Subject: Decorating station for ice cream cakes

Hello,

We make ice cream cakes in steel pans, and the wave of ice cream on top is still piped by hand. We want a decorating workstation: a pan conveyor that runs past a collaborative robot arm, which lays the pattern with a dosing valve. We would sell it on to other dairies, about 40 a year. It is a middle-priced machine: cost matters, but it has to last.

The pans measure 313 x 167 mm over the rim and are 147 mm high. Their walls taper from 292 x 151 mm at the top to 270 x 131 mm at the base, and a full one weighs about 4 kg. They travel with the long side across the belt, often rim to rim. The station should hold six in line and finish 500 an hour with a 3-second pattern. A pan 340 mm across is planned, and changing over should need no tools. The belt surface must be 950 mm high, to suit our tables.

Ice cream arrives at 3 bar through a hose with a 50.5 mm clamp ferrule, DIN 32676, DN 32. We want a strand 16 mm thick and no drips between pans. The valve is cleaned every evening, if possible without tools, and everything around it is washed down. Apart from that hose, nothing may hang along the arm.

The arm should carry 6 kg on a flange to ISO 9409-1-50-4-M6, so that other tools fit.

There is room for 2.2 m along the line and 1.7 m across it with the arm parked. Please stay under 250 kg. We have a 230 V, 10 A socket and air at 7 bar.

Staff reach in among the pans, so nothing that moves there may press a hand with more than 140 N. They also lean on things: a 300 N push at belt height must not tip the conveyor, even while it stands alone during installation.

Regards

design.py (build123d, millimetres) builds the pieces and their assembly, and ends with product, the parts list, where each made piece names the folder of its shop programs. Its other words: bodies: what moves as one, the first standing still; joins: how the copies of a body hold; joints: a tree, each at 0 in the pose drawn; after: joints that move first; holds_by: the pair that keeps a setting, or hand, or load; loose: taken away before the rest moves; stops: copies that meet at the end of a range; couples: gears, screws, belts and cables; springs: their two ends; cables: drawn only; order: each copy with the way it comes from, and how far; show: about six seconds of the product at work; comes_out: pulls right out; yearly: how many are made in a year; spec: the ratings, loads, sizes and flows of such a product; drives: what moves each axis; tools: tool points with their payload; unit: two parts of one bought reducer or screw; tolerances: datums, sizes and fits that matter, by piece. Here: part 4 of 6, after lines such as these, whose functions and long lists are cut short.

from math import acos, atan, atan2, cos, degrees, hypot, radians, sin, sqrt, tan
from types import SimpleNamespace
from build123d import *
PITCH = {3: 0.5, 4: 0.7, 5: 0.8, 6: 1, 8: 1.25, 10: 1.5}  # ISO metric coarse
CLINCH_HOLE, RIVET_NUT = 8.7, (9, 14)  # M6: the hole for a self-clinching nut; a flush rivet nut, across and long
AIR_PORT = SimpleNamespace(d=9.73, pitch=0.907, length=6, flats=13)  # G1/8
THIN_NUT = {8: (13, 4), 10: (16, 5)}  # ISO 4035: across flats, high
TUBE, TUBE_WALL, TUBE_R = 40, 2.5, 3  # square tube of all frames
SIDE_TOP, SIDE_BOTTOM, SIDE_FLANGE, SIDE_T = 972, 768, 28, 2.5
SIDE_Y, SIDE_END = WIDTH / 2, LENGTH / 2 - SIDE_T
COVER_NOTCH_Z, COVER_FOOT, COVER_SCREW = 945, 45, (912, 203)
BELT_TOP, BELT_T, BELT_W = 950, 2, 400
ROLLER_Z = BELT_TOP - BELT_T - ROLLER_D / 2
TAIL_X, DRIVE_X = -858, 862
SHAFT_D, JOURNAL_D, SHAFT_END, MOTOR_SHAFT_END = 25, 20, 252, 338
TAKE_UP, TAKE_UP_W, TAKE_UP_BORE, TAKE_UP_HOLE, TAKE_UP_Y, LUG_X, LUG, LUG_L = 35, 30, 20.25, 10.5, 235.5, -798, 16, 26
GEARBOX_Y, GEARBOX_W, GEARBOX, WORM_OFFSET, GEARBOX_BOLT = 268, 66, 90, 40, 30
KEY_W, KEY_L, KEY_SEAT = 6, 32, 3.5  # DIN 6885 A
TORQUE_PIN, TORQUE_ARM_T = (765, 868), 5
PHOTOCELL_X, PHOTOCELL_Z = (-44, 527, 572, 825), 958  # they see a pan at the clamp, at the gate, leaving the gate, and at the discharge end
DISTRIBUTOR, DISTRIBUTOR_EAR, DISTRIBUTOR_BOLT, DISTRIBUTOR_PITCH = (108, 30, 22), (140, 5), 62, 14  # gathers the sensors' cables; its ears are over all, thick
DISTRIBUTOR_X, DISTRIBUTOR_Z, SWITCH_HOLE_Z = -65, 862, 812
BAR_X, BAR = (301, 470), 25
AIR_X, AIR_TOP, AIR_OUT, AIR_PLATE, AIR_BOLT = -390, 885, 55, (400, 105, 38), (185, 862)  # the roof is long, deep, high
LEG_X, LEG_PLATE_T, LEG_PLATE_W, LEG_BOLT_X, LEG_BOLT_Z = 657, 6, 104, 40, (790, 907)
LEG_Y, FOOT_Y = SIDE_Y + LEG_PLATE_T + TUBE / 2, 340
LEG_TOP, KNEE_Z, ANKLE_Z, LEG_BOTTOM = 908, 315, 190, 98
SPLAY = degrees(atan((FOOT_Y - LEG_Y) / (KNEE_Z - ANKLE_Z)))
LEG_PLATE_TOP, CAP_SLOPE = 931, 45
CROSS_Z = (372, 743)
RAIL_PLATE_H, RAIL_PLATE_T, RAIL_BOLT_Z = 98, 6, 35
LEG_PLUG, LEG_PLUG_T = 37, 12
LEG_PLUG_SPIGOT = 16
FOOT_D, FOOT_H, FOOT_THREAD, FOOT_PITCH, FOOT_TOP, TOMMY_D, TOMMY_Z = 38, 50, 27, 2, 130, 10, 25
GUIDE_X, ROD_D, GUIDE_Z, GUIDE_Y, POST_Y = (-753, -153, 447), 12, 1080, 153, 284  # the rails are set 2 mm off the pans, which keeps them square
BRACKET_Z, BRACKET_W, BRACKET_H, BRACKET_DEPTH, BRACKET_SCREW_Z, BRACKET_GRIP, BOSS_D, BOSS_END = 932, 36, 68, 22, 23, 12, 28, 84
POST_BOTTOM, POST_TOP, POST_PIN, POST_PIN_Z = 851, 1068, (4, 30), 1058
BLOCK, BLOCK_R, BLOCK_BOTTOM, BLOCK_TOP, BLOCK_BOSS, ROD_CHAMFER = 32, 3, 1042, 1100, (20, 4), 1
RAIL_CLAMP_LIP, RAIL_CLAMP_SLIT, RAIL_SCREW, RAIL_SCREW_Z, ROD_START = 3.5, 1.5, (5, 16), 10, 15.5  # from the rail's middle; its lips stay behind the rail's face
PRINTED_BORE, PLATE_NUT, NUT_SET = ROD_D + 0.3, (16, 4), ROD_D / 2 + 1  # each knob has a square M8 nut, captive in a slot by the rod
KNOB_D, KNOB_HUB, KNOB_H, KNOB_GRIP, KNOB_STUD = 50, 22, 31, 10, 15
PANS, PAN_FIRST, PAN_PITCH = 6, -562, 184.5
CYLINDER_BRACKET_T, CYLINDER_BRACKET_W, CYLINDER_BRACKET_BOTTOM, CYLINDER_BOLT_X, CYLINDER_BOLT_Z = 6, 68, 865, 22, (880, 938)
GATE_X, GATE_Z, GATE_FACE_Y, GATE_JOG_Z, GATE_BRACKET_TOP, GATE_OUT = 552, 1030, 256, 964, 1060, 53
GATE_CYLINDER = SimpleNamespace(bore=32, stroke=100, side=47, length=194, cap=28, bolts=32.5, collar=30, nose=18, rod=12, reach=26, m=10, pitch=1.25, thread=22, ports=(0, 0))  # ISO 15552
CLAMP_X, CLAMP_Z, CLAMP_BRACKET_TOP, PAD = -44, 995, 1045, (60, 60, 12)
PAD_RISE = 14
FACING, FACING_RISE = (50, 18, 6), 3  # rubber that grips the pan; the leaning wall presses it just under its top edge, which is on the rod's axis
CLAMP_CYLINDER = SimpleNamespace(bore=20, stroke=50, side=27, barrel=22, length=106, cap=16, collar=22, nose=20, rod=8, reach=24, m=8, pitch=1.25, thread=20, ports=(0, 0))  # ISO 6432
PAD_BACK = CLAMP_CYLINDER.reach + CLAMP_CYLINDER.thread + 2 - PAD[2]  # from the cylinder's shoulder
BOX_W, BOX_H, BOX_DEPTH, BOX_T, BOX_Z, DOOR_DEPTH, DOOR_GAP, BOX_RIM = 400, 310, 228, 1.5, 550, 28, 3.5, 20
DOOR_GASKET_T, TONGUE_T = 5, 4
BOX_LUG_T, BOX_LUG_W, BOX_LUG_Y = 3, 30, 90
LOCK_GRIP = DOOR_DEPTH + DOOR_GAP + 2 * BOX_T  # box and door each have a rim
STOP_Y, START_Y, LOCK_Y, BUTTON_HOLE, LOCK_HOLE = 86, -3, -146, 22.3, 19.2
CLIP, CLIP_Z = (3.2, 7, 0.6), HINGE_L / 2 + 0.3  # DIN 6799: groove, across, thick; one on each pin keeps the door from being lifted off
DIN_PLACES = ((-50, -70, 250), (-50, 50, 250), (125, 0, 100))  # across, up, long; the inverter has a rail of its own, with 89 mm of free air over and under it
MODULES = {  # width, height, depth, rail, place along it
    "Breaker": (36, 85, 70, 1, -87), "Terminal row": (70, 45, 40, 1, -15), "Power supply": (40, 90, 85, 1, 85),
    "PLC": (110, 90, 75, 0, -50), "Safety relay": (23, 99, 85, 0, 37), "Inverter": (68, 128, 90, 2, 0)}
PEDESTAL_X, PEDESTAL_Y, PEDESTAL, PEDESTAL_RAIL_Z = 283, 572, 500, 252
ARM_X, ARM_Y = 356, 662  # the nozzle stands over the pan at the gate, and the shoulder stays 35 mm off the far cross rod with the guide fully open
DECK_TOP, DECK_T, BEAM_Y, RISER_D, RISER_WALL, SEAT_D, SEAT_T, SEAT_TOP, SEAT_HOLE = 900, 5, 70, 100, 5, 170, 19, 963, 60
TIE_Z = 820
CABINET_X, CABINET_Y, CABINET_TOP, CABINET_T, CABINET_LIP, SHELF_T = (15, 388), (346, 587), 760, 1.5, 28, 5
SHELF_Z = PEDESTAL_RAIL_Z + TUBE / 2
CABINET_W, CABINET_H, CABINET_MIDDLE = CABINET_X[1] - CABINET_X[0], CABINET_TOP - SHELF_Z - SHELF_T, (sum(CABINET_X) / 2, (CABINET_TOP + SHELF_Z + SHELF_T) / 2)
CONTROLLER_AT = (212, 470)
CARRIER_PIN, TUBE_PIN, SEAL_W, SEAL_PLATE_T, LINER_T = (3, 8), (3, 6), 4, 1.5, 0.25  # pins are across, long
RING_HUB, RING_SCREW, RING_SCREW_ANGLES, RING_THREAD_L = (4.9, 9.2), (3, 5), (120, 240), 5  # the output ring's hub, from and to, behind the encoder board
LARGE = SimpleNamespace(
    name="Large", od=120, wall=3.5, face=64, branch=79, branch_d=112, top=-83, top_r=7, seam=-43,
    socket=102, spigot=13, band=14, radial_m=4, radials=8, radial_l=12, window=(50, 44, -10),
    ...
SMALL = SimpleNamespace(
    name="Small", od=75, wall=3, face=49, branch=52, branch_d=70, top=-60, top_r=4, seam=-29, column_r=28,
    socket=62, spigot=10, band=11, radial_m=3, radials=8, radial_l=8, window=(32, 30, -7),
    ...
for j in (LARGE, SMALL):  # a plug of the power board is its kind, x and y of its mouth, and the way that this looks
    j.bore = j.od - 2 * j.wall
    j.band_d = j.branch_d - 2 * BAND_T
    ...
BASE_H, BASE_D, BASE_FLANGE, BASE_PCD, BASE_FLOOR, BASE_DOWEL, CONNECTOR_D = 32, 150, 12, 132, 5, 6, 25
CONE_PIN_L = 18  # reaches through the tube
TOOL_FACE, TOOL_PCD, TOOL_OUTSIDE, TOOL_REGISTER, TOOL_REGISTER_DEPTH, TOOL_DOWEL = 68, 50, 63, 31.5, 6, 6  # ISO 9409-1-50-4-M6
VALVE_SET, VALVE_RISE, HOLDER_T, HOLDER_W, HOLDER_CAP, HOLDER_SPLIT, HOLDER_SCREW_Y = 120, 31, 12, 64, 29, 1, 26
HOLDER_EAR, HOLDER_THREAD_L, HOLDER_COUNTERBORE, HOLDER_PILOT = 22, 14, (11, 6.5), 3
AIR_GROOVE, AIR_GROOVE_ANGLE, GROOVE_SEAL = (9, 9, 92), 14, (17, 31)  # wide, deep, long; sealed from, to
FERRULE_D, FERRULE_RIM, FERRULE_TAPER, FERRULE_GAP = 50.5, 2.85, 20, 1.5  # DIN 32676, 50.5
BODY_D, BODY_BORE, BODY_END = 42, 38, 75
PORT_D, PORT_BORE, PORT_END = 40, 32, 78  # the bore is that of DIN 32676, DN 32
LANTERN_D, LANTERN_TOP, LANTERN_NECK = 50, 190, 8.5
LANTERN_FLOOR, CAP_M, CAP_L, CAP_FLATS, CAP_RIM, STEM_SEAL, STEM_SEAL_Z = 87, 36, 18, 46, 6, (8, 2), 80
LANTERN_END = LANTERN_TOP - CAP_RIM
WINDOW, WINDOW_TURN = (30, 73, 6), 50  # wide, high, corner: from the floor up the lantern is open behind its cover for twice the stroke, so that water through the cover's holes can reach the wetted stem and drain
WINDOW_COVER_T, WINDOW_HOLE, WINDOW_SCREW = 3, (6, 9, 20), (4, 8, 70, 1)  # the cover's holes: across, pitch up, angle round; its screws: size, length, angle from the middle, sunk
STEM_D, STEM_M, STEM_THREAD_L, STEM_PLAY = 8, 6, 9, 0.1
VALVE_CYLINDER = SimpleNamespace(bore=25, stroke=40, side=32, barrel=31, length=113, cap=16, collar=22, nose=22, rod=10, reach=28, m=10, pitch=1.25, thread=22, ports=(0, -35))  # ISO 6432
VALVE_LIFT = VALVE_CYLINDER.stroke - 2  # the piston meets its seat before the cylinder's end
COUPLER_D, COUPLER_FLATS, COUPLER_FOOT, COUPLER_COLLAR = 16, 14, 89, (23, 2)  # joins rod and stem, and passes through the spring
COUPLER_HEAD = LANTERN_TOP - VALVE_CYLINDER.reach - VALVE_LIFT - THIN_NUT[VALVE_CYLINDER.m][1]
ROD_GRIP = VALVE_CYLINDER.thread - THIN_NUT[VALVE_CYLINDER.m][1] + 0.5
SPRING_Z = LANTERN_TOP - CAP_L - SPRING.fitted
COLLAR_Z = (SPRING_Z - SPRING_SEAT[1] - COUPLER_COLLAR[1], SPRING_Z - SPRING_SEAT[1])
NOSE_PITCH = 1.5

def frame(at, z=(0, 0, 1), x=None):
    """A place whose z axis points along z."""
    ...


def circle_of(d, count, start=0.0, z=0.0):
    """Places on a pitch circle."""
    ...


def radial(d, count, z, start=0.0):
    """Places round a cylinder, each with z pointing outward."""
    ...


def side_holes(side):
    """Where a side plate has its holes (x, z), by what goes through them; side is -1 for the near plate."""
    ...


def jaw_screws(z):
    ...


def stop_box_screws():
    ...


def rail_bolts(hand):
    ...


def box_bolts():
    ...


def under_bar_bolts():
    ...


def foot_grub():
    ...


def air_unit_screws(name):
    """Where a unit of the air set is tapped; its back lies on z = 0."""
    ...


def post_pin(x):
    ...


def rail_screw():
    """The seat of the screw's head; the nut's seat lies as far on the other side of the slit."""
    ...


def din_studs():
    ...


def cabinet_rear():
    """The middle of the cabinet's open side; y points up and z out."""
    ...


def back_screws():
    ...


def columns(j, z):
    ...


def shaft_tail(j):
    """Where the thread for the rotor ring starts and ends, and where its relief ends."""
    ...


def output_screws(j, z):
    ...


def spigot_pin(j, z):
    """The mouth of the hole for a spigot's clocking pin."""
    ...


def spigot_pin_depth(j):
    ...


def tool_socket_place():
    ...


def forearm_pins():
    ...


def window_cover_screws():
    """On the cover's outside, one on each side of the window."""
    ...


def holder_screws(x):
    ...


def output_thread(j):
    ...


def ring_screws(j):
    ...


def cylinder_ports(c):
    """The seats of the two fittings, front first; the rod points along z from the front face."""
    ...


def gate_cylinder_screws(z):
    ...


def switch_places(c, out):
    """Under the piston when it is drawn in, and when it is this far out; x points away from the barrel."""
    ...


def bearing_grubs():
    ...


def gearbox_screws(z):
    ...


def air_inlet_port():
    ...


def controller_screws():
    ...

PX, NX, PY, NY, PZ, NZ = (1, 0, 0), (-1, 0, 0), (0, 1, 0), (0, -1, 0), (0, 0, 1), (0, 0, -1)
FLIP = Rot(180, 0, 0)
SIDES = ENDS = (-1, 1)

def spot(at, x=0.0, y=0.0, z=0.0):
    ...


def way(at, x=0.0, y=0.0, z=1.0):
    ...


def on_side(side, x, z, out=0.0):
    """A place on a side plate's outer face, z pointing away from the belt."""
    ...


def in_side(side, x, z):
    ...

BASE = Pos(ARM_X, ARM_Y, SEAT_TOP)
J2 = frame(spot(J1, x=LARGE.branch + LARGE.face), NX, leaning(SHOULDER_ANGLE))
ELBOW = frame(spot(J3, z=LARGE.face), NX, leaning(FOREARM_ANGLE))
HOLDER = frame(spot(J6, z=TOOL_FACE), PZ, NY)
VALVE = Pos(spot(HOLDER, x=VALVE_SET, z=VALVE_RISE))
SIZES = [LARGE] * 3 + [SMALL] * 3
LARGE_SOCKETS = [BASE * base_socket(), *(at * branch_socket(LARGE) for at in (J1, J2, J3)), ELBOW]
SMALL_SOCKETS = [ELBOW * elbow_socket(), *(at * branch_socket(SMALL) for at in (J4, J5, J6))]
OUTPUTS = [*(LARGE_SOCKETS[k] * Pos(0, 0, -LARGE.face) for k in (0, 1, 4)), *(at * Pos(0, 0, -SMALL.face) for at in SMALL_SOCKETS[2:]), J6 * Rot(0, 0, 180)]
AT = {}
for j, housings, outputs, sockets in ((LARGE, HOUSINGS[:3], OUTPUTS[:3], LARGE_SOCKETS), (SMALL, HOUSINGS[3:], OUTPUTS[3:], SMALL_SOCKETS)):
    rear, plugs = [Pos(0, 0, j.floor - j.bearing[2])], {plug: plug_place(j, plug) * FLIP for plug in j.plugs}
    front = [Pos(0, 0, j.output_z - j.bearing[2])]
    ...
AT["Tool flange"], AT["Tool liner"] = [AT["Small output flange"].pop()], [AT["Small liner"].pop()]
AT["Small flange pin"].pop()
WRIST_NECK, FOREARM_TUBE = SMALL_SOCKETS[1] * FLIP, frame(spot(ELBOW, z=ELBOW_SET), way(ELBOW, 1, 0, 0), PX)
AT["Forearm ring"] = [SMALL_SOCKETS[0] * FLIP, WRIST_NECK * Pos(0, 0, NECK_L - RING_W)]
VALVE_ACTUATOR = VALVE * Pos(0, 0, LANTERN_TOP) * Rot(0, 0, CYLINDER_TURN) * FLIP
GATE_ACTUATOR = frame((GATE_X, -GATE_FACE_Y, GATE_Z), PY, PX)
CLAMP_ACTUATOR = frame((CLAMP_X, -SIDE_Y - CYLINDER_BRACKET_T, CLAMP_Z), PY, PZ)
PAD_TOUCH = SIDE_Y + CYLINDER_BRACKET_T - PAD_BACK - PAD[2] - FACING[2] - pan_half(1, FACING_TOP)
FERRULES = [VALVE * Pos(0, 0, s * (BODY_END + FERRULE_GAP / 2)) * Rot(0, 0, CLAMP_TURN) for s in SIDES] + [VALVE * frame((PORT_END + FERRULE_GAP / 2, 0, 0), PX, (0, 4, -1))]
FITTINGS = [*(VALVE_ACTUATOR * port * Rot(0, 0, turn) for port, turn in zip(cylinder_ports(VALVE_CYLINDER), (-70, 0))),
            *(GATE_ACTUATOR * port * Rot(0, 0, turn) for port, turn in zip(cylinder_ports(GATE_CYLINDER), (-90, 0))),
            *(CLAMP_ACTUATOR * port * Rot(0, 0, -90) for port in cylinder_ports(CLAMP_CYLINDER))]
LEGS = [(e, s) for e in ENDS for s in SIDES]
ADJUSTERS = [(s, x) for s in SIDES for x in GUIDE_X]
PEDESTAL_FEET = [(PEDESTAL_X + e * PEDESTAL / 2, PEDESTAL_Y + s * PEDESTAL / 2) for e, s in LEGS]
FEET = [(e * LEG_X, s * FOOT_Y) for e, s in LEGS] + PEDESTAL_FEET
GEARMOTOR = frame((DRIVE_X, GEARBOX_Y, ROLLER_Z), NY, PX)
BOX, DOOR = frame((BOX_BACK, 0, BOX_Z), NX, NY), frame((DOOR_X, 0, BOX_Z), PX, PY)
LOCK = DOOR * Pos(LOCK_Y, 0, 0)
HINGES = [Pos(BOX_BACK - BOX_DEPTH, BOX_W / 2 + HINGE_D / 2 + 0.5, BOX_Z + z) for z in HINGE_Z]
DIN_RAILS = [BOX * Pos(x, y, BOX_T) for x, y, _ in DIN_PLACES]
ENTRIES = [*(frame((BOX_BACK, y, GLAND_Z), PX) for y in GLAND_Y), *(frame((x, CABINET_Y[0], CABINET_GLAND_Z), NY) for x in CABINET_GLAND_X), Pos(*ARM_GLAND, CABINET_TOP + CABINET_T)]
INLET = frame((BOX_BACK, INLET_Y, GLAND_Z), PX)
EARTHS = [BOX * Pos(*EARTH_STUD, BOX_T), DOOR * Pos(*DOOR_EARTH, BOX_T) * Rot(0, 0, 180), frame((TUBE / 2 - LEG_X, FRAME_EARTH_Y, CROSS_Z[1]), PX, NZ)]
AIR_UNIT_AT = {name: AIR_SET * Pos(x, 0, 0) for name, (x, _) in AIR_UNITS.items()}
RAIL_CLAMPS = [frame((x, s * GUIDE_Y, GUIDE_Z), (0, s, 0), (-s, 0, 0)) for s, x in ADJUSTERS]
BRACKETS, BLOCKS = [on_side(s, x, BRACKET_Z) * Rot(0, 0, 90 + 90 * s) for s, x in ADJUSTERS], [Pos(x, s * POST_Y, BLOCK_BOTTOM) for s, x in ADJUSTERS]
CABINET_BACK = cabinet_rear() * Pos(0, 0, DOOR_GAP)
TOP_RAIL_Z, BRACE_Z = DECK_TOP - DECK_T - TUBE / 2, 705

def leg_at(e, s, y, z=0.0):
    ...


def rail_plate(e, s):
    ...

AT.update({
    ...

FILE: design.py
    **dict.fromkeys(("Gearmotor", "Worm wheel", "Torque arm"), [GEARMOTOR]),
    "Drive key": [frame((DRIVE_X + JOURNAL_D / 2 - KEY_SEAT, GEARBOX_Y + GEARBOX_W / 2, ROLLER_Z), PX, PY)],
    "Gearbox bolt": [GEARMOTOR * at for at in gearbox_screws(TORQUE_ARM_T)],
    "Torque pin": [on_side(1, *TORQUE_PIN)], "Torque bolt": [on_side(1, *TORQUE_PIN, GEARBOX_Y - SIDE_Y)],
    "Pan": [Pos(PAN_FIRST + k * PAN_PITCH, 0, BELT_TOP) for k in range(PANS)],
    # legs and rails
    "Left-hand leg": [leg_at(e, s, LEG_Y) for e, s in LEGS if e == s], "Right-hand leg": [leg_at(e, s, LEG_Y) for e, s in LEGS if e != s],
    "Leg splay": [leg_at(e, s, FOOT_Y, ANKLE_Z) * Rot(0, -SPLAY, 0) for e, s in LEGS],
    "Lower leg": [leg_at(e, s, FOOT_Y) for e, s in LEGS],
    "Leg cap": [leg_at(e, s, LEG_Y, LEG_TOP) * Rot(0, CAP_SLOPE, 0) * Pos(1, 0, 0) for e, s in LEGS],
    "Leg plate": [on_side(s, e * LEG_X, (LEG_PLATE_TOP + SIDE_BOTTOM) / 2) for e, s in LEGS],
    "Leg bolt": [on_side(s, e * LEG_X + k * LEG_BOLT_X, z, LEG_PLATE_T) for e, s in LEGS for k in ENDS for z in LEG_BOLT_Z],
    "Box cross tube": [frame((-LEG_X, 0, z), PY, NX) for z in CROSS_Z], "Cross tube": [frame((LEG_X, 0, z), PY, PX) for z in CROSS_Z],
    "Leg plug": [Pos(x, y, LEG_BOTTOM - LEG_PLUG_T) for x, y in FEET], "Foot": [Pos(x, y, 0) * Rot(0, 0, -85) for x, y in FEET],
    "Foot grub screw": [Pos(x, y, LEG_BOTTOM - LEG_PLUG_T) * foot_grub() for x, y in FEET],
    "Long rail": [frame((0, s * LEG_Y, CROSS_Z[0]), PX) for s in SIDES],
    "Rail plate": [rail_plate(e, s) for s in SIDES for e in ENDS],
    "Rail bolt": [rail_plate(e, s) * Pos(0, k * RAIL_BOLT_Z, RAIL_PLATE_T) for s in SIDES for e in ENDS for k in ENDS],
    # air set
    "Under bar": [frame((x, 0, SIDE_BOTTOM - BAR / 2), PY, PZ) for x in BAR_X],
    "Under bar bolt": [Pos(x, s * COVER_SCREW[1], SIDE_BOTTOM + SIDE_T) for x in BAR_X for s in SIDES],
    "Air plate": [Pos(AIR_X, SIDE_Y, AIR_TOP)], "Air plate bolt": [on_side(1, AIR_X + e * AIR_BOLT[0], AIR_BOLT[1], SIDE_T) for e in ENDS],
    **{name: [at] for name, at in AIR_UNIT_AT.items()},
    "Air unit screw": [at * screw * Pos(0, 0, SIDE_T) for name, at in AIR_UNIT_AT.items() for screw in air_unit_screws(name)],
    "Air inlet": [AIR_UNIT_AT["Air regulator"] * air_inlet_port()], "Grommet": [on_side(s, x, z) for s in SIDES for x, z in side_holes(s)["grommet"]],
    "Photocell": [on_side(1, x, PHOTOCELL_Z) for x in PHOTOCELL_X], "Photocell nut": [in_side(1, x, PHOTOCELL_Z) for x in PHOTOCELL_X],

    "Distributor": [on_side(1, DISTRIBUTOR_X, DISTRIBUTOR_Z)], "Distributor screw": [on_side(1, DISTRIBUTOR_X + e * DISTRIBUTOR_BOLT, DISTRIBUTOR_Z, DISTRIBUTOR_EAR[1]) for e in ENDS],
    # guides
    "Guide bracket": BRACKETS,
    "Bracket screw": [on_side(s, x, BRACKET_Z + k * BRACKET_SCREW_Z, BRACKET_GRIP + 1.6) for s, x in ADJUSTERS for k in ENDS],
    "Bracket washer": [on_side(s, x, BRACKET_Z + k * BRACKET_SCREW_Z, BRACKET_GRIP) for s, x in ADJUSTERS for k in ENDS],
    **dict.fromkeys(("Post", "Cross block"), BLOCKS), "Post pin": [at * post_pin(-POST_PIN[1] / 2) for at in BLOCKS],
    **dict.fromkeys(("Cross rod", "Rail clamp"), RAIL_CLAMPS),
    "Rail screw": [at * rail_screw() for at in RAIL_CLAMPS], "Rail nut": [at * Rot(0, 0, 180) * rail_screw() for at in RAIL_CLAMPS],
    "Bracket nut": [at * Pos(0, 0, POST_Y - SIDE_Y + NUT_SET) for at in BRACKETS], "Block nut": [at * Pos(0, 0, GUIDE_Z - BLOCK_BOTTOM + NUT_SET) for at in BLOCKS],
    "Guide rail": [frame((0, s * GUIDE_Y, GUIDE_Z), PX) for s in SIDES],
    "Side knob": [on_side(s, x, BRACKET_Z, POST_Y + ROD_D / 2 + KNOB_STUD - SIDE_Y) for s, x in ADJUSTERS],
    "Top knob": [Pos(x, s * POST_Y, GUIDE_Z + ROD_D / 2 + KNOB_STUD) for s, x in ADJUSTERS],
    # gate and pan clamp
    "Gate bracket": [Pos(GATE_X, 0, 0)], "Clamp bracket": [on_side(-1, CLAMP_X, (CLAMP_BRACKET_TOP + CYLINDER_BRACKET_BOTTOM) / 2)],
    "Cylinder bracket screw": [on_side(-1, x + e * CYLINDER_BOLT_X, z, CYLINDER_BRACKET_T) for x in (CLAMP_X, GATE_X) for e in ENDS for z in CYLINDER_BOLT_Z],
    "Gate cylinder": [GATE_ACTUATOR], "Gate rod": [GATE_ACTUATOR * Pos(0, 0, GATE_OUT)], "Gate": [GATE_ACTUATOR * Pos(0, 0, GATE_OUT + GATE_CYLINDER.reach + THIN_NUT[10][1])],
    "Rod nut": [GATE_ACTUATOR * Pos(0, 0, GATE_OUT + GATE_CYLINDER.reach), VALVE * Pos(0, 0, COUPLER_HEAD)], "Pad nut": [CLAMP_ACTUATOR * Pos(0, 0, PAD_BACK - THIN_NUT[8][1])],
    "Gate cylinder screw": [GATE_ACTUATOR * at for at in gate_cylinder_screws(CYLINDER_BRACKET_T)],
    "Clamp cylinder": [CLAMP_ACTUATOR], "Clamp rod": [CLAMP_ACTUATOR], "Clamp cylinder nut": [CLAMP_ACTUATOR * Pos(0, 0, CYLINDER_BRACKET_T) * Rot(0, 0, 30)],
    "Clamp pad": [CLAMP_ACTUATOR * Pos(PAD_RISE, 0, PAD_BACK) * Rot(0, 0, -90)],
    "Pad facing": [CLAMP_ACTUATOR * Pos(FACING_RISE - FACING[1] / 2, 0, PAD_BACK + PAD[2]) * Rot(0, 0, -90)],
    "Counter jaw": [Pos(CLAMP_X, 0, SIDE_TOP)], "Jaw washer": jaw_screws(SIDE_TOP + SIDE_T), "Jaw knob": jaw_screws(SIDE_TOP + SIDE_T + 1.6),
    "Cylinder switch": [*(CLAMP_ACTUATOR * at for at in switch_places(CLAMP_CYLINDER, PAD_TOUCH)), *(GATE_ACTUATOR * at for at in switch_places(GATE_CYLINDER, GATE_CYLINDER.stroke))],
    "Switch band": [CLAMP_ACTUATOR * at * Pos(-CLAMP_CYLINDER.barrel / 2, 0, 0) for at in switch_places(CLAMP_CYLINDER, PAD_TOUCH)],
    "Air elbow": FITTINGS[:1] + FITTINGS[2:], "Silencer": FITTINGS[1:2],
    # control box
    "Control box": [BOX], "Box rim": [BOX * Pos(0, 0, BOX_DEPTH), DOOR * Pos(0, 0, DOOR_DEPTH)], "Door gasket": [BOX * Pos(0, 0, BOX_DEPTH + BOX_T)], "Door": [DOOR],
    **{f"{name} box lug": [frame((-LEG_X - TUBE / 2, s * BOX_LUG_Y, BOX_Z + e * BOX_H / 2), NX, (0, -e, 0)) for s in SIDES] for name, e in (("Lower", -1), ("Upper", 1))},
    "Box bolt": [frame((-LEG_X - TUBE / 2 - BOX_LUG_T, s * BOX_LUG_Y, z), NX) for s in SIDES for z in CROSS_Z],
    "Hinge pin half": HINGES, "Hinge socket half": HINGES, "Hinge clip": [at * Pos(0, 0, CLIP_Z) * Rot(0, 0, -90) for at in HINGES],
    "DIN rail": DIN_RAILS[:2], "Inverter rail": DIN_RAILS[2:],
    "Clinch stud": [BOX * Pos(x, y) for x, y in din_studs()], "Stud nut": [BOX * Pos(x, y, BOX_T + 1) for x, y in din_studs()],
    **{name: [at * Pos(0, 0, z) for at in EARTHS] for name, z in (("Earth stud", 0), ("Earth lug", 1), ("Earth nut", 2))},
    **{name: [DIN_RAILS[rail] * Pos(x, 0, 0)] for name, (_, _, _, rail, x) in MODULES.items()},
    **{f"{name} {part}": [DOOR * Pos(y, 0, 0) * FLIP] for name, y in (("Stop", STOP_Y), ("Start", START_Y)) for part in ("collar", "head")},
    "Stop contacts": [DOOR * Pos(STOP_Y, 0, BOX_T)], "Start contacts": [DOOR * Pos(START_Y, 0, BOX_T)], "Button nut": [DOOR * Pos(y, 0, BOX_T) for y in (STOP_Y, START_Y)],
    **dict.fromkeys(("Lock body", "Lock spindle", "Lock cam"), [LOCK]),
    "Lock nut": [LOCK * Pos(0, 0, BOX_T)], "Lock screw": [LOCK * Pos(0, 0, LOCK_GRIP + TONGUE_T)],
    "Gland": ENTRIES, "Mains inlet": [INLET], "Gland nut": [at * Pos(0, 0, -BOX_T) * FLIP for at in (INLET, *ENTRIES)],
    # pedestal
    "Pedestal leg": [Pos(x, y, 0) for x, y in PEDESTAL_FEET],
    "Pedestal rail": [*(frame((PEDESTAL_X + e * PEDESTAL / 2, PEDESTAL_Y, z), PY) for e, z in ((-1, TOP_RAIL_Z), (1, TOP_RAIL_Z), (-1, PEDESTAL_RAIL_Z), (1, BRACE_Z))),
                      *(frame((PEDESTAL_X, PEDESTAL_Y + s * PEDESTAL / 2, z), PX) for s, z in ((-1, TOP_RAIL_Z), (1, TOP_RAIL_Z), (-1, PEDESTAL_RAIL_Z), (1, BRACE_Z))),
                      *(frame((PEDESTAL_X, ARM_Y + s * BEAM_Y, TOP_RAIL_Z), PX) for s in SIDES)],
    "Deck": [Pos(PEDESTAL_X, PEDESTAL_Y, DECK_TOP - DECK_T)], "Riser": [Pos(ARM_X, ARM_Y, DECK_TOP)], "Arm seat": [BASE],
    "Pedestal tie": [frame((x, y - TUBE / 2, TIE_Z), NY) for x, y in PEDESTAL_FEET[::2]],
    "Tie bolt": [in_side(1, x, TIE_Z) for x, _ in PEDESTAL_FEET[::2]],
    "Shelf": [Pos(0, 0, SHELF_Z)], "Cabinet roof": [Pos(sum(CABINET_X) / 2, sum(CABINET_Y) / 2, CABINET_TOP)],
    "Cabinet strip": [cabinet_rear() * Rot(0, 0, turn) * Pos(0, (CABINET_H - CABINET_LIP) / 2) for turn in (180, 0)],
    "Cabinet back": [CABINET_BACK], "Cabinet gasket": [CABINET_BACK * Pos(0, 0, -DOOR_GASKET_T)],
    "Cabinet nut": [cabinet_rear() * Pos(x, y, -CABINET_T) * FLIP for x, y in back_screws()],
    "Cabinet screw": [CABINET_BACK * Pos(x, y, CABINET_T) for x, y in back_screws()],
    "Controller": [Pos(*CONTROLLER_AT, SHELF_Z + SHELF_T)],
    "Controller screw": [Pos(*CONTROLLER_AT, SHELF_Z) * at for at in controller_screws()],
    # base and links
    **dict.fromkeys(("Base", "Base connector", "Arm plug"), [BASE]), "Base connector nut": [BASE * FLIP],
    "Base screw": [BASE * at for at in circle_of(BASE_PCD, 4, 45, BASE_FLANGE)], "Base dowel": [BASE * at for at in circle_of(BASE_PCD, 2, 0, -10)],
    "Upper arm cone": [at * FLIP for at in LARGE_SOCKETS[2:4]], "Upper arm tube": [frame(J2.position, way(J2, 1, 0, 0), NX)],
    "Cone pin": [at * radial(LARGE.pin_out - 2 * CONE_PIN_L, 1, LARGE.pin_z)[0] for at in LARGE_SOCKETS[2:4]],
    "Forearm pin": [at * spigot_pin(SMALL, SMALL.pin_z) * Pos(0, 0, -spigot_pin_depth(SMALL)) for at in SMALL_SOCKETS[:2]],
    "Tube pin": [FOREARM_TUBE * at * Pos(0, 0, -TUBE_PIN[1]) for at in forearm_pins()],
    "Elbow": [ELBOW], "Forearm end": [SMALL_SOCKETS[0] * FLIP], "Wrist neck": [WRIST_NECK], "Forearm tube": [FOREARM_TUBE],
    **dict.fromkeys(("Tool socket", "Socket cap"), [OUTPUTS[5] * tool_socket_place()]),
    # valve
    "Holder": [HOLDER], "Holder cap": [HOLDER * Pos(VALVE_SET, 0, 0)],
    "Holder screw": [HOLDER * at * FLIP for at in circle_of(TOOL_PCD, 4, 45, HOLDER_COUNTERBORE[1] - HOLDER_T)], "Holder dowel": [HOLDER * Pos(0, -TOOL_PCD / 2, -7)],
    "Holder knob": [HOLDER * at for at in holder_screws(VALVE_SET + HOLDER_EAR)],
    **dict.fromkeys(("Valve body", "Nozzle", "Valve stem", "Valve piston"), [VALVE]), **dict.fromkeys(("Lantern", "Window cover", "Lantern cap", "Stem coupler"), [VALVE * Rot(0, 0, WINDOW_TURN)]),
    "Window cover screw": [VALVE * Rot(0, 0, WINDOW_TURN) * at * Pos(0, 0, -WINDOW_SCREW[3]) for at in window_cover_screws()],
    "Spring seat": [VALVE * Pos(0, 0, COLLAR_Z[1]) * Rot(0, 0, WINDOW_TURN + 180)], "Valve spring": [VALVE * Pos(0, 0, SPRING_Z)],
    "Valve port": [VALVE * frame((0, 0, 0), (s, 0, 0), PZ) for s in SIDES],
    **dict.fromkeys(("Ferrule clamp", "Ferrule clamp jaw"), FERRULES), "Ferrule gasket": FERRULES[:2], "Port gasket": FERRULES[2:], "Blank cap": [FERRULES[2] * Pos(0, 0, FERRULE_GAP / 2)],
    "Stem seal": [VALVE * Pos(0, 0, STEM_SEAL_Z)], "Groove seal": [HOLDER * Rot(0, 0, AIR_GROOVE_ANGLE)],
    "Valve cylinder": [VALVE_ACTUATOR], "Valve rod": [VALVE_ACTUATOR * Pos(0, 0, VALVE_LIFT)],
})
RIVETED = {"Left-hand leg": rail_bolts(1), "Right-hand leg": rail_bolts(-1), "Box cross tube": box_bolts(), "Under bar": under_bar_bolts()}
AT["Rivet nut"] = [tube * at for name, places in RIVETED.items() for tube in AT[name] for at in places]


def placed(piece, name):
    return [at * piece for at in AT[name]]


# ================================================================ what each piece is
def made(material, finish, *names):
    return {name: {"folder": name.lower().replace(" ", "_").replace("-", "_"), "material": material, "finish": finish} for name in names}


def bought(what, material, finish, grams=None, *threads):
    return {"bought": what, "material": material, "finish": finish, **({"grams": grams} if grams else {}), **({"threads": list(threads)} if threads else {})}


def standard(what, *names):
    return {name: {"bought": what, "finish": "stainless steel"} for name in names}


def thread(male, d, length, at=Location(), pitch=None):
    """A thread that runs down from its place."""
    return {"male": male, "d": d, "pitch": pitch or PITCH[d], "from": list(at.position), "to": list(spot(at, z=-length))}


def air_thread(male, at=Location()):
    return thread(male, AIR_PORT.d, AIR_PORT.length, at, AIR_PORT.pitch)


def both(*parts):
    return [f"{j.name} {part}" for j in (LARGE, SMALL) for part in parts]


def air_cylinder(name, c, what, grams):
    if c is GATE_CYLINDER:
        mounting = [thread(False, 6, 16, at) for at in gate_cylinder_screws(0)]
    else:
        mounting = [thread(True, c.collar, c.nose, Pos(0, 0, c.nose), NOSE_PITCH)]
    return {f"{name} cylinder": bought(what, "aluminium", "aluminium", grams[0], *mounting, *(air_thread(False, port) for port in cylinder_ports(c))),
            f"{name} rod": bought(what, SS, "chrome", grams[1], thread(True, c.m, c.thread, Pos(0, 0, c.reach + c.thread), c.pitch))}


SS, BRIGHT, WHITE, BLACK = "stainless steel 304", "stainless steel", "white paint", "black plastic"
PIECES = {
    **made(SS, BRIGHT, "Near side plate", "Far side plate", "End cover", "Bed", "Spacer", "Roller tube", "Tail shaft", "Drive shaft", "Tail plug", "Drive plug", "Take-up block",
           "Take-up lug", "Torque arm", "Torque pin", "Left-hand leg", "Right-hand leg", "Leg splay", "Lower leg", "Leg cap", "Leg plate", "Leg plug", "Foot", "Box cross tube",
           "Cross tube", "Long rail", "Rail plate", "Under bar", "Air plate", "Post", "Cross rod", "Guide rail", "Gate bracket", "Clamp bracket", "Gate", "Clamp pad",
           "Control box", "Box rim", "Door", "Lower box lug", "Upper box lug", "Pedestal leg", "Pedestal rail", "Pedestal tie", "Deck", "Riser", "Arm seat", "Shelf", "Cabinet shell", "Cabinet roof", "Cabinet back",
           "Cabinet strip", "Discharge cover", "Dead plate", "Nip guard", "Counter jaw"),
    **made("stainless steel 316", BRIGHT, "Valve body", "Valve port", "Nozzle", "Valve stem", "Valve piston"), **made(SS, BRIGHT, "Stem coupler", "Spring seat", "Valve spring", *both("cable tube")),
    **made("aluminium A356", WHITE, *both("housing"), "Elbow"),
    **made("aluminium 6061-T6", WHITE, "Base", "Upper arm tube", "Forearm tube", "Forearm end", "Wrist neck"),
    **made("aluminium 6061-T6", "black paint", "Upper arm cone"),
    **made("aluminium 6061-T6", "aluminium", *both("carrier", "seal plate", "output flange"), "Tool flange", "Holder", "Holder cap"),
    **made("alloy steel 42CrMo4", "steel", *both("rotor shaft")),
    **made("PA12", WHITE, *both("cover")), **made("PA12", BLACK, "Guide bracket", "Rail clamp", "Cross block"),
    **made("acetal (POM)", "white plastic", "Lantern", "Window cover", "Lantern cap"),
    **made("foam", "#d8d8d8 rubber", *both("gasket")), **made("silicone", "white rubber", *both("band")), **made("silicone", "black rubber", "Forearm ring"),
    **made("foam", "black rubber", "Door gasket", "Cabinet gasket"), **made("silicone", "white rubber", "Pad facing"), **made("FR4", "green plastic", *both("power board", "control board")),
    **standard("ISO7380 M6x10", "End cover screw"), **standard("ISO7380 M6x12", "Cylinder bracket screw", "Cabinet screw", "Distributor screw"), **standard("ISO7380 M6x16", "Gate cylinder screw"), **standard("ISO7380 M8x16", "Spacer screw"),
    **standard("ISO4017 M6x20", "Rail bolt"), **standard("ISO4017 M6x16", "Under bar bolt", "Box bolt"), **standard("ISO4017 M6x12", "Air plate bolt", "Gearbox bolt", "Controller screw"),
    **standard("ISO4017 M8x16", "Leg bolt", "Tie bolt"), **standard("ISO4017 M8x20", "Torque bolt"), **standard("ISO4017 M10x100", "Take-up screw"),
    **standard("ISO4017 M10x25", "Bearing bolt"), **standard("ISO7089 M10", "Bearing washer"), **standard("ISO4026 M5x5", "Foot grub screw"),
    **standard("ISO4035 M10x1.25", "Rod nut"), **standard("ISO4035 M8", "Pad nut"), **standard("ISO7040 M5", "Earth nut"),
    **standard("ISO4762 M5x8", "Lock screw"), **standard("ISO4762 M5x10", "Air unit screw", "Stop box screw"), **standard("ISO4762 M4x8", "Window cover screw"), **standard("ISO4762 M6x12", "Holder screw"),
    **standard("ISO4762 M6x20", "Bracket screw"), **standard("ISO7089 M6", "Bracket washer", "Jaw washer"), **standard("ISO4762 M8x25", "Base screw"), **standard("ISO4026 M6x6", "Bearing grub screw"),
    **standard("ISO4035 M10", "Take-up nut"), **standard("ISO4035 M8x1", "Photocell nut"), **standard("ISO4032 M5", "Stud nut", "Rail nut"),
    # clinch nuts and studs are of the hardened, passivated kind that is made for stainless sheet
    **{name: {"bought": what, "material": "stainless steel 420", "finish": BRIGHT} for name, what in (("Clinch nut", "CLINCH M6"), ("Cabinet nut", "CLINCH M6"), ("Clinch stud", "STUD M5x12"))},
    **standard("ISO2338 6x20", "Base dowel"), **standard("ISO2338 6x14", "Holder dowel"),
    **standard(f"ISO2338 {LARGE.pin[0]}x{CONE_PIN_L}", "Cone pin"), **standard("ISO2338 {}x{}".format(*SMALL.pin), "Forearm pin"), "Tube pin": {"bought": "ISO2338 {}x{}".format(*TUBE_PIN), "finish": WHITE},
    **standard("BEARING 6004", "Tail inner ring", "Tail outer ring"),  # stainless, with rubber seals; listed by its size alone
    "Weld nut": bought("weld nut DIN 929 M8, A2", SS, BRIGHT, None, thread(False, 8, 6.5, FLIP)),
    "Bearing nut": bought("weld nut DIN 929 M10, A2", SS, BRIGHT, None, thread(False, 10, 8, FLIP)),
    "Earth stud": bought("weld stud M5 x 12, ISO 13918 PT, A2", SS, BRIGHT, None, thread(True, 5, 11, Pos(0, 0, 12))),
    "Rivet nut": bought("flush rivet nut M6, A2", SS, BRIGHT, None, thread(False, 6, RIVET_NUT[1])), "Earth lug": bought("earth ring terminal M5, 4 mm2", "copper", "tin"),
    **dict.fromkeys(("Bracket nut", "Block nut"), bought("square plate nut M8, 16 x 16 x 4, A2", SS, BRIGHT, None, thread(False, 8, PLATE_NUT[1], FLIP))),
    **standard("ISO4762 M{}x{}".format(*RAIL_SCREW), "Rail screw"), **standard("ISO2338 {}x{}".format(*POST_PIN), "Post pin"), **standard(f"DIN6799 {CLIP[0]}", "Hinge clip"),
    "Drive key": bought("parallel key DIN 6885 A 6 x 6 x 32, A4", SS, BRIGHT),
    "Belt": bought("polyurethane accumulation belt with a low-friction face (0.25 on steel), food grade, 400 x 2, with prepared ends", "TPU", "#d9d2b8 rubber", 3400),
    "Pan": {**bought("ice cream pan, 5 litres", SS, BRIGHT), "prop": True},
    "Bearing flange": bought("stainless oval flanged bearing unit SUCFL204", SS, BRIGHT, 380),
    "Bearing insert": bought("stainless oval flanged bearing unit SUCFL204", SS, BRIGHT, 110, *(thread(False, 6, 6, at) for at in bearing_grubs())),
    "Gearmotor": bought("hollow-shaft worm gear motor 0.18 kW, 3 x 230 V, 25:1, IP66", "aluminium", "aluminium", 6200, *(thread(False, 6, 10, at) for at in gearbox_screws(0))),
    "Worm wheel": bought("hollow-shaft worm gear motor 0.18 kW, 3 x 230 V, 25:1, IP66", "steel", "steel", 600),
    **dict.fromkeys(("Side knob", "Top knob"), bought("cross knob 50 with a stainless M8 x 15 stud", "PA6", BLACK, 30, thread(True, 8, KNOB_STUD))),
    **{name: bought(f"fluted knob 30 on a 10 mm neck, with a stainless M{m} x {length} stud", "PA6", BLACK, 18, thread(True, m, length)) for name, m, length in (("Jaw knob", 6, 12), ("Holder knob", 5, 35))},
    # the rods of gate and clamp have flats that keep them from turning; they are drawn round
    **air_cylinder("Gate", GATE_CYLINDER, "air cylinder ISO 15552, 32 x 100, double acting, magnetic piston, rod secured against turning", (620, 220)),
    **air_cylinder("Clamp", CLAMP_CYLINDER, "round air cylinder ISO 6432, 20 x 50, double acting, magnetic piston, rod secured against turning", (130, 60)),
    **air_cylinder("Valve", VALVE_CYLINDER, "round air cylinder ISO 6432, 25 x 40, double acting, its rear port vented", (190, 90)),
    "Clamp cylinder nut": bought("cylinder nose nut M22 x 1.5", SS, BRIGHT, None, thread(False, CLAMP_CYLINDER.collar, 8, FLIP, NOSE_PITCH)),
    "Air elbow": bought("push-in elbow G1/8, 4 mm tube, swivelling, 10 bar", "brass", "nickel", 14, air_thread(True)),
    "Silencer": bought("sintered silencer G1/8, flat", "brass", "brass", 6, air_thread(True)),
    "Air inlet": bought("push-in pneumatic fitting G1/8, 6 mm tube, straight, 10 bar", "brass", "nickel", 10, air_thread(True)),
    "Grommet": bought("push-in rubber grommet for a 16 mm hole, bore 12, 2.5 mm panel", "rubber EPDM", "light grey rubber"),
    "Groove seal": bought("silicone sealant, food grade", "silicone", "white rubber"),
    **{name: bought(what, "aluminium", "aluminium", grams, *(thread(False, 5, 10, at) for at in air_unit_screws(name)), *[air_thread(False, air_inlet_port())] * (name == "Air regulator")) for name, what, grams in (
        ("Air regulator", "air service unit: lockable shut-off valve that vents, filter, and 6 bar regulator with gauge", 520),
        ("Dump valve", "soft-start and exhaust valve 24 V 2 W, vents when off, with pressure switch", 330),
        ("Valve terminal", "valve terminal 24 V 3 W: one 3/2 solenoid valve, and two 5/2 with exhaust throttles and locked regulators of 3 and 1.5 bar", 750))},
    "Photocell": bought("diffuse photocell M8, 24 V", SS, BRIGHT, 25, thread(True, 8, 9, pitch=1)),
    "Cylinder switch": bought("magnetic cylinder switch 24 V, IP67, with its wedge clip for a slot", "PA6", "grey plastic", 2),
    "Switch band": {**bought("band clip for a switch on a 20 mm round cylinder", SS, BRIGHT), "flexible": True},
    "Distributor": bought("sensor distributor box, eight M8 sockets with plugs, 24 V, IP67", "PA6", "grey plastic", 160),
    **{f"Discharge stop {part}": bought("emergency stop button in its box, two break contacts, 24 V, IP66", "PC", *words) for part, words in (
        ("box", ("#e8c000 plastic", 190, thread(False, 16, 10, FLIP, 1.5), *(thread(False, 5, 10, at * FLIP) for at in stop_box_screws()))), ("head", ("#c8202a plastic", 10)))},
    "Controller": bought("arm controller, 230 V in, 48 V 20 A out and 30 A for 5 s, at most 100 W of loss, for up to 50 C around it, with a braking resistor, a terminated CAN port, two stop inputs and signal inputs and outputs", "steel", "light grey paint", 13000, *(thread(False, 6, 10, at) for at in controller_screws())),
    **dict.fromkeys(("Hinge pin half", "Hinge socket half"), bought("weld-on hinge 40, stainless, its pin grooved for a clip", SS, BRIGHT)),
    **{name: bought(f"mounting rail EN 60715, 35 x 7.5 x {DIN_PLACES[k][2]}", "steel", "zinc steel") for name, k in (("DIN rail", 0), ("Inverter rail", 2))},
    **{name: bought(what, "PC", "light grey plastic", grams) for name, what, grams in (
        ("Breaker", "residual current breaker with overload trip, two poles, 230 V C10, 30 mA, type F", 240), ("Terminal row", "terminal blocks 2.5 mm2 with earth terminals", 120),
        ("Power supply", "rail power supply 230 V to 24 V 2.5 A", 330), ("Safety relay", "two-channel safety relay 24 V", 200),
        ("PLC", "PLC 24 V, 14 inputs, 10 outputs", 420), ("Inverter", "inverter 230 V 0.25 kW with safe torque off", 700))},
    "Button nut": bought("panel nut M22 x 1", "PA6", BLACK, None, thread(False, 22, 5, FLIP, 1)),
    **{f"{name} {part}": bought(what, "PA6", finish, grams, *[thread(True, 22, 7, pitch=1)] * (part == "collar")) for name, what, colour in (
        ("Stop", "emergency stop button 22 mm, two break contacts, 24 V", "#c8202a plastic"), ("Start", "push button 22 mm, one make contact, 24 V", "#4c9a2a plastic"))
       for part, finish, grams in (("collar", "chrome", 25), ("head", colour, 10), ("contacts", BLACK, 35))},
    "Lock body": bought("quarter-turn cabinet lock, stainless", SS, BRIGHT, None, thread(True, 19, LOCK_GRIP - 0.2, Pos(0, 0, LOCK_GRIP - 0.2), 1)),
    "Lock spindle": bought("quarter-turn cabinet lock, stainless", SS, BRIGHT, None, thread(False, 5, 10, Pos(0, 0, LOCK_GRIP + TONGUE_T - 0.5))),
    "Lock cam": bought("tongue 45 for a cabinet lock", SS, BRIGHT), "Lock nut": bought("panel nut M19 x 1", "brass", "nickel", None, thread(False, 19, 4, FLIP, 1)),
    **dict.fromkeys(("Gland", "Stop box gland"), bought("cable gland M16, IP68", "PA6", "grey plastic", None, thread(True, 16, 8, pitch=1.5))),
    "Gland nut": bought("gland lock nut M16 x 1.5", "brass", "nickel", None, thread(False, 16, 3, FLIP, 1.5)),
    "Mains inlet": bought("mains panel connector M12, S-coded, 230 V 12 A, three poles, IP67", "PA6", BLACK, 25, thread(True, 16, 10, pitch=1.5)),
    "Base connector": bought("hybrid panel connector M25, 48 V 30 A, CAN and one air port", "brass", "nickel", 60, thread(True, CONNECTOR_D, 22, pitch=1.5)),
    "Base connector nut": bought("panel nut M25 x 1.5", "brass", "nickel", None, thread(False, CONNECTOR_D, 4, FLIP, 1.5)),
    "Arm plug": bought("hybrid cable plug M25, 48 V 30 A, CAN and one air port", "brass", "nickel", 70, thread(False, CONNECTOR_D, 12, Pos(0, 0, -10), 1.5)),
    "Tool socket": bought("M8 panel socket, four poles, 48 V and CAN", "brass", "nickel", 5, thread(True, 8, 6), thread(True, 8, 5, Pos(0, 0, 7), 1)),
    "Socket cap": bought("screw cap for an M8 socket, IP67", "PA6", "light grey plastic", 1, thread(False, 8, 5.5, Pos(0, 0, 7.5), 1)),
    **dict.fromkeys(("Ferrule clamp", "Ferrule clamp jaw"), bought("hinged ferrule clamp 50.5 with wing nut, DIN 32676", SS, BRIGHT, 105)),
    "Blank cap": bought("blank ferrule cap 50.5, DIN 32676", "stainless steel 316", BRIGHT),
    **{name: bought(f"beaded ferrule gasket 50.5, bore {bore}, DIN 32676, FKM, food grade", "rubber FKM", "black rubber") for name, bore in (("Ferrule gasket", BODY_BORE), ("Port gasket", PORT_BORE))},
    "Stem seal": {"bought": "ORING {}x{}".format(*STEM_SEAL), "material": "rubber FKM"}}
PIECES["Take-up block"]["threads"] = [thread(False, 10, (TAKE_UP - JOURNAL_D) / 2, frame((e * TAKE_UP / 2, 0, 0), (e, 0, 0))) for e in ENDS]
STEM_THREAD = STEM_THREAD_L - 2 * PITCH[STEM_M]
for name, *planned in (
        ("Foot", thread(True, FOOT_THREAD, FOOT_TOP - FOOT_H - 2.5 * FOOT_PITCH, Pos(0, 0, FOOT_TOP), FOOT_PITCH)), ("Leg plug", thread(False, FOOT_THREAD, LEG_PLUG_T + LEG_PLUG_SPIGOT, FLIP, FOOT_PITCH)),
        ("Gate", thread(False, GATE_CYLINDER.m, GATE_CYLINDER.thread, FLIP, GATE_CYLINDER.pitch)),
        ("Lantern", thread(False, CAP_M, CAP_L + 2 - CAP_RIM, Pos(0, 0, LANTERN_END), NOSE_PITCH)),
        ("Lantern cap", thread(True, CAP_M, CAP_L - CAP_RIM - 2 * NOSE_PITCH, Pos(0, 0, LANTERN_TOP - CAP_L) * FLIP, NOSE_PITCH), thread(False, VALVE_CYLINDER.collar, CAP_L, Pos(0, 0, LANTERN_TOP), NOSE_PITCH)),
        ("Stem coupler", thread(False, STEM_M, STEM_THREAD_L + 0.5, Pos(0, 0, COUPLER_FOOT) * FLIP), thread(False, VALVE_CYLINDER.m, ROD_GRIP, Pos(0, 0, COUPLER_HEAD), VALVE_CYLINDER.pitch)),
        ("Valve stem", thread(True, STEM_M, STEM_THREAD, Pos(0, 0, COUPLER_FOOT + STEM_THREAD_L)))):
    PIECES[name]["threads"] = planned
POWER_PLUGS = {
    "Large": ("side-entry board connector XT30PW with plug, two poles, 48 V 20 A, 30 A peak", "side-entry board connector MR30PW with plug, three poles, 48 V 15 A, 30 A peak",
              "side-entry board connector GH with plug, two poles, 1 A"),
    "Small": ("side-entry board connector Nano-Fit with plug, 2 x 2 poles, 48 V 8 A", "side-entry board connector Nano-Fit with plug, three poles, 48 V 8 A",
              "side-entry board connector GH with plug, four poles, 48 V 1 A")}

for j, size, bearing, torque, amps, holding, grams in ((LARGE, 25, 6805, 1.25, 8.2, 1.6, (900, 330, 130, 275, 112, 330, 40, 25)), (SMALL, 14, 6803, 0.25, 3.4, 0.3, (280, 100, 40, 85, 32, 150, 18, 10))):
    reducer, motor = f"strain wave reducer, size {size}, 100:1, hollow, with crossed roller output bearing", f"frameless servo motor {j.stator} x {j.stack}, 48 V, {torque} N m, {amps} A"
    brake, encoder = f"spring-applied brake 24 V, {holding} N m", f"dual absolute magnetic ring encoder {j.ring}, 5 V"
    PIECES.update({f"{j.name} {part}": piece for part, piece in {
        "reducer housing": bought(reducer, "steel", "steel", grams[0]), "wave generator": bought(reducer, "steel", "steel", grams[2]),
        "shaft seal": bought("radial shaft seal {} x {} x {}, without a spring".format(*j.shaft_seal, SEAL_W), "rubber FKM", "brown rubber"),
        "reducer output": bought(reducer, "steel", "steel", grams[1], *(thread(False, j.out_m, output_thread(j), at) for at in output_screws(j, j.output_z))),
        "stator": bought(motor, "steel", "copper", grams[3]), "rotor": bought(motor, "steel", "nickel", grams[4]),
        "brake magnet": bought(brake, "steel", "blackened steel", grams[5], *(thread(False, 3, 7.5, at * FLIP) for at in columns(j, j.brake_z))), "brake disc": bought(brake, "steel", "steel", grams[6]),
        "encoder board": bought(encoder, "FR4", "blue plastic", grams[7] / 2),
        "rotor ring": bought(encoder, "steel", "blackened steel", grams[7], thread(False, j.tail[0], RING_THREAD_L, Pos(0, 0, shaft_tail(j)[1]), j.tail[1])),
        "output ring": bought(encoder, "steel", "blackened steel", grams[7], *(thread(False, *RING_SCREW, at) for at in ring_screws(j))),
        **dict.fromkeys(("tube inner ring", "tube outer ring"), bought("thin ball bearing {} x {} x {}, shielded".format(*j.tube_bearing), "steel", "steel")),
        "ring screw": {"bought": "ISO4026 M{}x{}".format(*RING_SCREW)}, "carrier pin": {"bought": "ISO2338 {}x{}".format(*CARRIER_PIN)},
        **dict.fromkeys(("output pin", "flange pin"), {"bought": "ISO2338 {}x{}".format(*j.pin)}),
        "liner": bought(f"polyamide sleeving {j.tube - 2} x {LINER_T}, one end flared", "PA6", "white plastic"),
        # both rotor bearings have rubber seals, and the front one keeps the grease out of the hollow shaft; listed by their size alone
        **{f"{end} {ring} ring": {"bought": f"BEARING {bearing}"} for end in ("front", "rear") for ring in ("inner", "outer")},
        "reducer screw": {"bought": f"ISO4762 M{j.bolt_m}x{j.bolt_l}"}, "brake screw": {"bought": f"ISO4762 M{j.brake_m}x{j.brake_screw}"}, "output screw": {"bought": f"ISO4762 M{j.out_m}x{j.out_l}"},
        "coupling screw": {"bought": f"ISO10642 M{j.radial_m}x{j.radial_l}", "finish": BRIGHT}, "cover screw": {"bought": "ISO10642 M3x8", "finish": BRIGHT},
        "coupling seal": {"bought": "ORING {:g}x{:g}".format(*j.seal), "material": "rubber EPDM"},
        "output seal": bought(f"outside lip seal for slow turning, {j.skirt} x {j.lip[0]}, with a PTFE-faced lip", "rubber FKM", "black rubber"),
        **{f"{name} standoff": bought(f"male-female hexagon standoff M3 x {length} + 6, brass", "brass", "brass", None, thread(True, 3, 6), thread(False, 3, min(length - 1, 7), Pos(0, 0, length)))
           for name, length in zip(("encoder", "control", "power", "cover"), j.standoffs)},
        **{part: bought(what, "PA6", finish, weight) for part, what, finish, weight in zip(("bus connector", "motor connector", "signal connector"), POWER_PLUGS[j.name], ("yellow plastic" if j is LARGE else BLACK,) * 2 + ("white plastic",), (3, 3, 1))},
        "brake connector": bought("side-entry board connector GH with plug, three poles, 1 A", "PA6", "white plastic", 1),
        "encoder connector": bought("side-entry board connector GH with plug, six poles, 1 A", "PA6", "white plastic", 1),
        "stacking header": bought("board-to-board header, 2 x 10 poles, 1.27 pitch", "PA6", BLACK, 1)}.items()})
    PIECES[f"{j.name} rotor shaft"]["threads"] = [thread(True, j.tail[0], RING_THREAD_L, Pos(0, 0, shaft_tail(j)[1]), j.tail[1])]
PIECES["Tool liner"] = PIECES["Small liner"]


# ================================================================ what moves as one, and what holds it together
def copies(*names):
    return [f"{name}-{k + 1}" for name in names for k in range(len(AT[name]))]


def share(k, shares, *names):
    """The k-th of equal shares of these pieces' copies."""
    return [copy for name in names for each in [-(-len(AT[name]) // shares)] for copy in copies(name)[k * each:(k + 1) * each]]


def of_joint(k, *parts):
    """The copies that belong to joint k, counted from 0 at the base."""
    return share(k % 3, 3, *(f"{SIZES[k].name} {part}" for part in parts)) + [copy for part, copy in (("output flange", "Tool flange-1"), ("liner", "Tool liner-1")) if k == 5 and part in parts]


def of_socket(k, *parts):
    """The copies at the k-th coupling: base, the branches of J1 to J3, both ends of the elbow, the branches of J4 to J6."""
    return share(k, 5, *(f"Large {part}" for part in parts)) if k < 5 else share(k - 5, 4, *(f"Small {part}" for part in parts))


def joined(how, these, those):
    """Pairs off two lists of copies; each of the shorter list takes an equal share of the longer."""
    count = max(len(these), len(those))
    return [[these[k * len(these) // count], those[k * len(those) // count], how] for k in range(count)]


def welded(*names):
    return [join for a, b in zip(names, names[1:]) for join in joined("weld", copies(a), copies(b))]


STANDOFFS = ("encoder standoff", "control standoff", "power standoff", "cover standoff")
POWER_CONNECTORS = ("bus connector", "motor connector", "signal connector")
CONTROL_CONNECTORS = ("brake connector", "encoder connector", "stacking header")
HOUSED = ("housing", "cover", "gasket", "cover screw", "carrier", "stator", "rear outer ring", "reducer housing", "reducer screw", "brake magnet", "brake screw", "encoder board", *STANDOFFS,
          "carrier pin", "seal plate", "shaft seal", "tube outer ring", "control board", "power board", *POWER_CONNECTORS, *CONTROL_CONNECTORS)
SPINNING = ("rotor shaft", "rotor", "wave generator", "brake disc", "rotor ring", "rear inner ring", "front inner ring")
DRIVEN = ("reducer output", "output flange", "output screw", "output pin", "flange pin", "output seal", "cable tube", "liner", "output ring", "ring screw", "tube inner ring", "front outer ring")
COUPLING = ("coupling screw", "coupling seal", "band")
AXES = ("base", "shoulder", "elbow", "wrist 1", "wrist 2", "wrist 3")
BRANCHES = (1, 2, 3, 6, 7, 8)  # each housing's branch among the couplings
LINKS = ("frame", "shoulder link", "upper arm", "forearm", "wrist 1 link", "wrist 2 link", "flange")
HOUSING_ON, OUTPUT_ON = [LINKS[k] for k in (1, 2, 2, 3, 4, 5)], [LINKS[k] for k in (0, 1, 3, 4, 5, 6)]
BUTTONS = [f"{name} {part}" for name in ("Stop", "Start") for part in ("collar", "head", "contacts")]

BODIES = {
    "frame": copies("Near side plate", "Far side plate"),
    "shoulder link": of_joint(0, *HOUSED) + of_socket(1, *COUPLING) + of_joint(1, *DRIVEN),
    "upper arm": of_joint(1, *HOUSED) + of_joint(2, *HOUSED) + of_socket(2, *COUPLING) + of_socket(3, *COUPLING) + copies("Upper arm cone", "Upper arm tube", "Cone pin"),
    "forearm": of_joint(2, *DRIVEN) + of_joint(3, *HOUSED) + [c for k in (4, 5, 6) for c in of_socket(k, *COUPLING)] + copies("Elbow", "Forearm end", "Forearm tube", "Wrist neck", "Forearm ring", "Forearm pin", "Tube pin"),
    "wrist 1 link": of_joint(3, *DRIVEN) + of_socket(7, *COUPLING) + of_joint(4, *HOUSED),
    "wrist 2 link": of_joint(4, *DRIVEN) + of_socket(8, *COUPLING) + of_joint(5, *HOUSED),
    "flange": of_joint(5, *DRIVEN) + copies("Tool socket", "Socket cap", "Holder", "Holder dowel", "Holder screw", "Holder cap", "Holder knob", "Groove seal"),
    "valve case": ["Air elbow-1", *copies("Valve body", "Valve port", "Nozzle", "Lantern", "Window cover", "Window cover screw", "Lantern cap", "Stem seal", "Valve spring", "Ferrule clamp", "Ferrule clamp jaw", "Ferrule gasket", "Port gasket",
                                          "Blank cap", "Valve cylinder", "Silencer")],
    **{f"{name} posts": share(k, 2, "Post", "Cross block", "Post pin", "Block nut", "Top knob") for k, name in enumerate(("near", "far"))},
    **{f"{name} guide": share(k, 2, "Guide rail", "Rail clamp", "Rail screw", "Rail nut", "Cross rod") for k, name in enumerate(("near", "far"))},
    **{f"pan {k + 1}": [pan] for k, pan in enumerate(copies("Pan"))},
    **{f"{name} rotor": of_joint(k, *SPINNING) for k, name in enumerate(AXES)},
    "valve piston": ["Rod nut-2", *copies("Valve rod", "Stem coupler", "Spring seat", "Valve stem", "Valve piston")],
    "drive roller": ["Roller tube-2", *copies("Drive plug", "Drive shaft", "Drive key", "Worm wheel", "Bearing insert", "Bearing grub screw")],
    "tail roller": ["Roller tube-1", *copies("Tail plug", "Tail outer ring")],
    "gate": ["Rod nut-1", *copies("Gate rod", "Gate")], "clamp pad": copies("Clamp rod", "Pad nut", "Clamp pad", "Pad facing"),
    "door": ["Box rim-2", "Earth stud-2", "Earth lug-2", "Earth nut-2", *copies("Door", "Hinge socket half", "Lock body", "Lock nut", "Button nut", *BUTTONS)],
    "lock tongue": copies("Lock spindle", "Lock cam", "Lock screw")}

UPPER_LEGS = ["Left-hand leg-1", "Right-hand leg-1", "Right-hand leg-2", "Left-hand leg-2"]
SIDE_PLATES, PEDESTAL_LEGS, PEDESTAL_RAILS = copies("Near side plate", "Far side plate"), copies("Pedestal leg"), copies("Pedestal rail")
CLINCH_NUTS = [copies("Clinch nut")[:len(side_holes(-1)["clinch"]) + 2], copies("Clinch nut")[len(side_holes(-1)["clinch"]) + 2:]]
CABINET_NUTS = copies("Cabinet nut")
RIVET_HOSTS = [tube for name, places in RIVETED.items() for tube in copies(name) for _ in places]
# Screws and threaded ends that the arm, the cylinders or the gearmotor shake are set with threadlocker; those of the valve, which is stripped for cleaning, and all hand knobs have food-grade grease instead.
JOINS = [  # welds are TIG; weld nuts are projection welded, and earth studs stud welded
    *(join for name in ("Weld nut", "Bearing nut", "Take-up lug") for join in joined("weld", copies(name), SIDE_PLATES)), *welded("Torque pin", "Far side plate"), *welded("Spacer", "Bed"),
    *welded("Nip guard", "End cover"), *welded("Dead plate", "Discharge cover"), *welded("Valve piston", "Valve stem"),
    *(join for nuts, plate in zip(CLINCH_NUTS, SIDE_PLATES) for join in joined("press", nuts, [plate])),
    *joined("weld", copies("Tail plug", "Drive plug"), copies("Roller tube")), *welded("Drive plug", "Drive shaft"), *joined("press", copies("Tail outer ring"), copies("Tail plug")),
    *(join for name in ("Leg splay", "Leg cap", "Leg plate") for join in joined("weld", UPPER_LEGS, copies(name))), *welded("Leg splay", "Lower leg"),
    *joined("weld", copies("Lower leg", "Pedestal leg"), copies("Leg plug")), *welded("Rail plate", "Long rail"),
    *([tube, leg, "weld"] for name, legs in (("Box cross tube", UPPER_LEGS[:2]), ("Cross tube", UPPER_LEGS[2:])) for tube in copies(name) for leg in legs),
    *([rail, PEDESTAL_LEGS[k], "weld"] for rail, ends in zip(PEDESTAL_RAILS, ((0, 1), (2, 3)) * 2 + ((0, 2), (1, 3)) * 2) for k in ends),
    *([beam, rail, "weld"] for beam in PEDESTAL_RAILS[8:] for rail in PEDESTAL_RAILS[:2]), *joined("weld", PEDESTAL_RAILS[:2] + PEDESTAL_RAILS[4:6] + PEDESTAL_RAILS[8:], ["Deck-1"]),
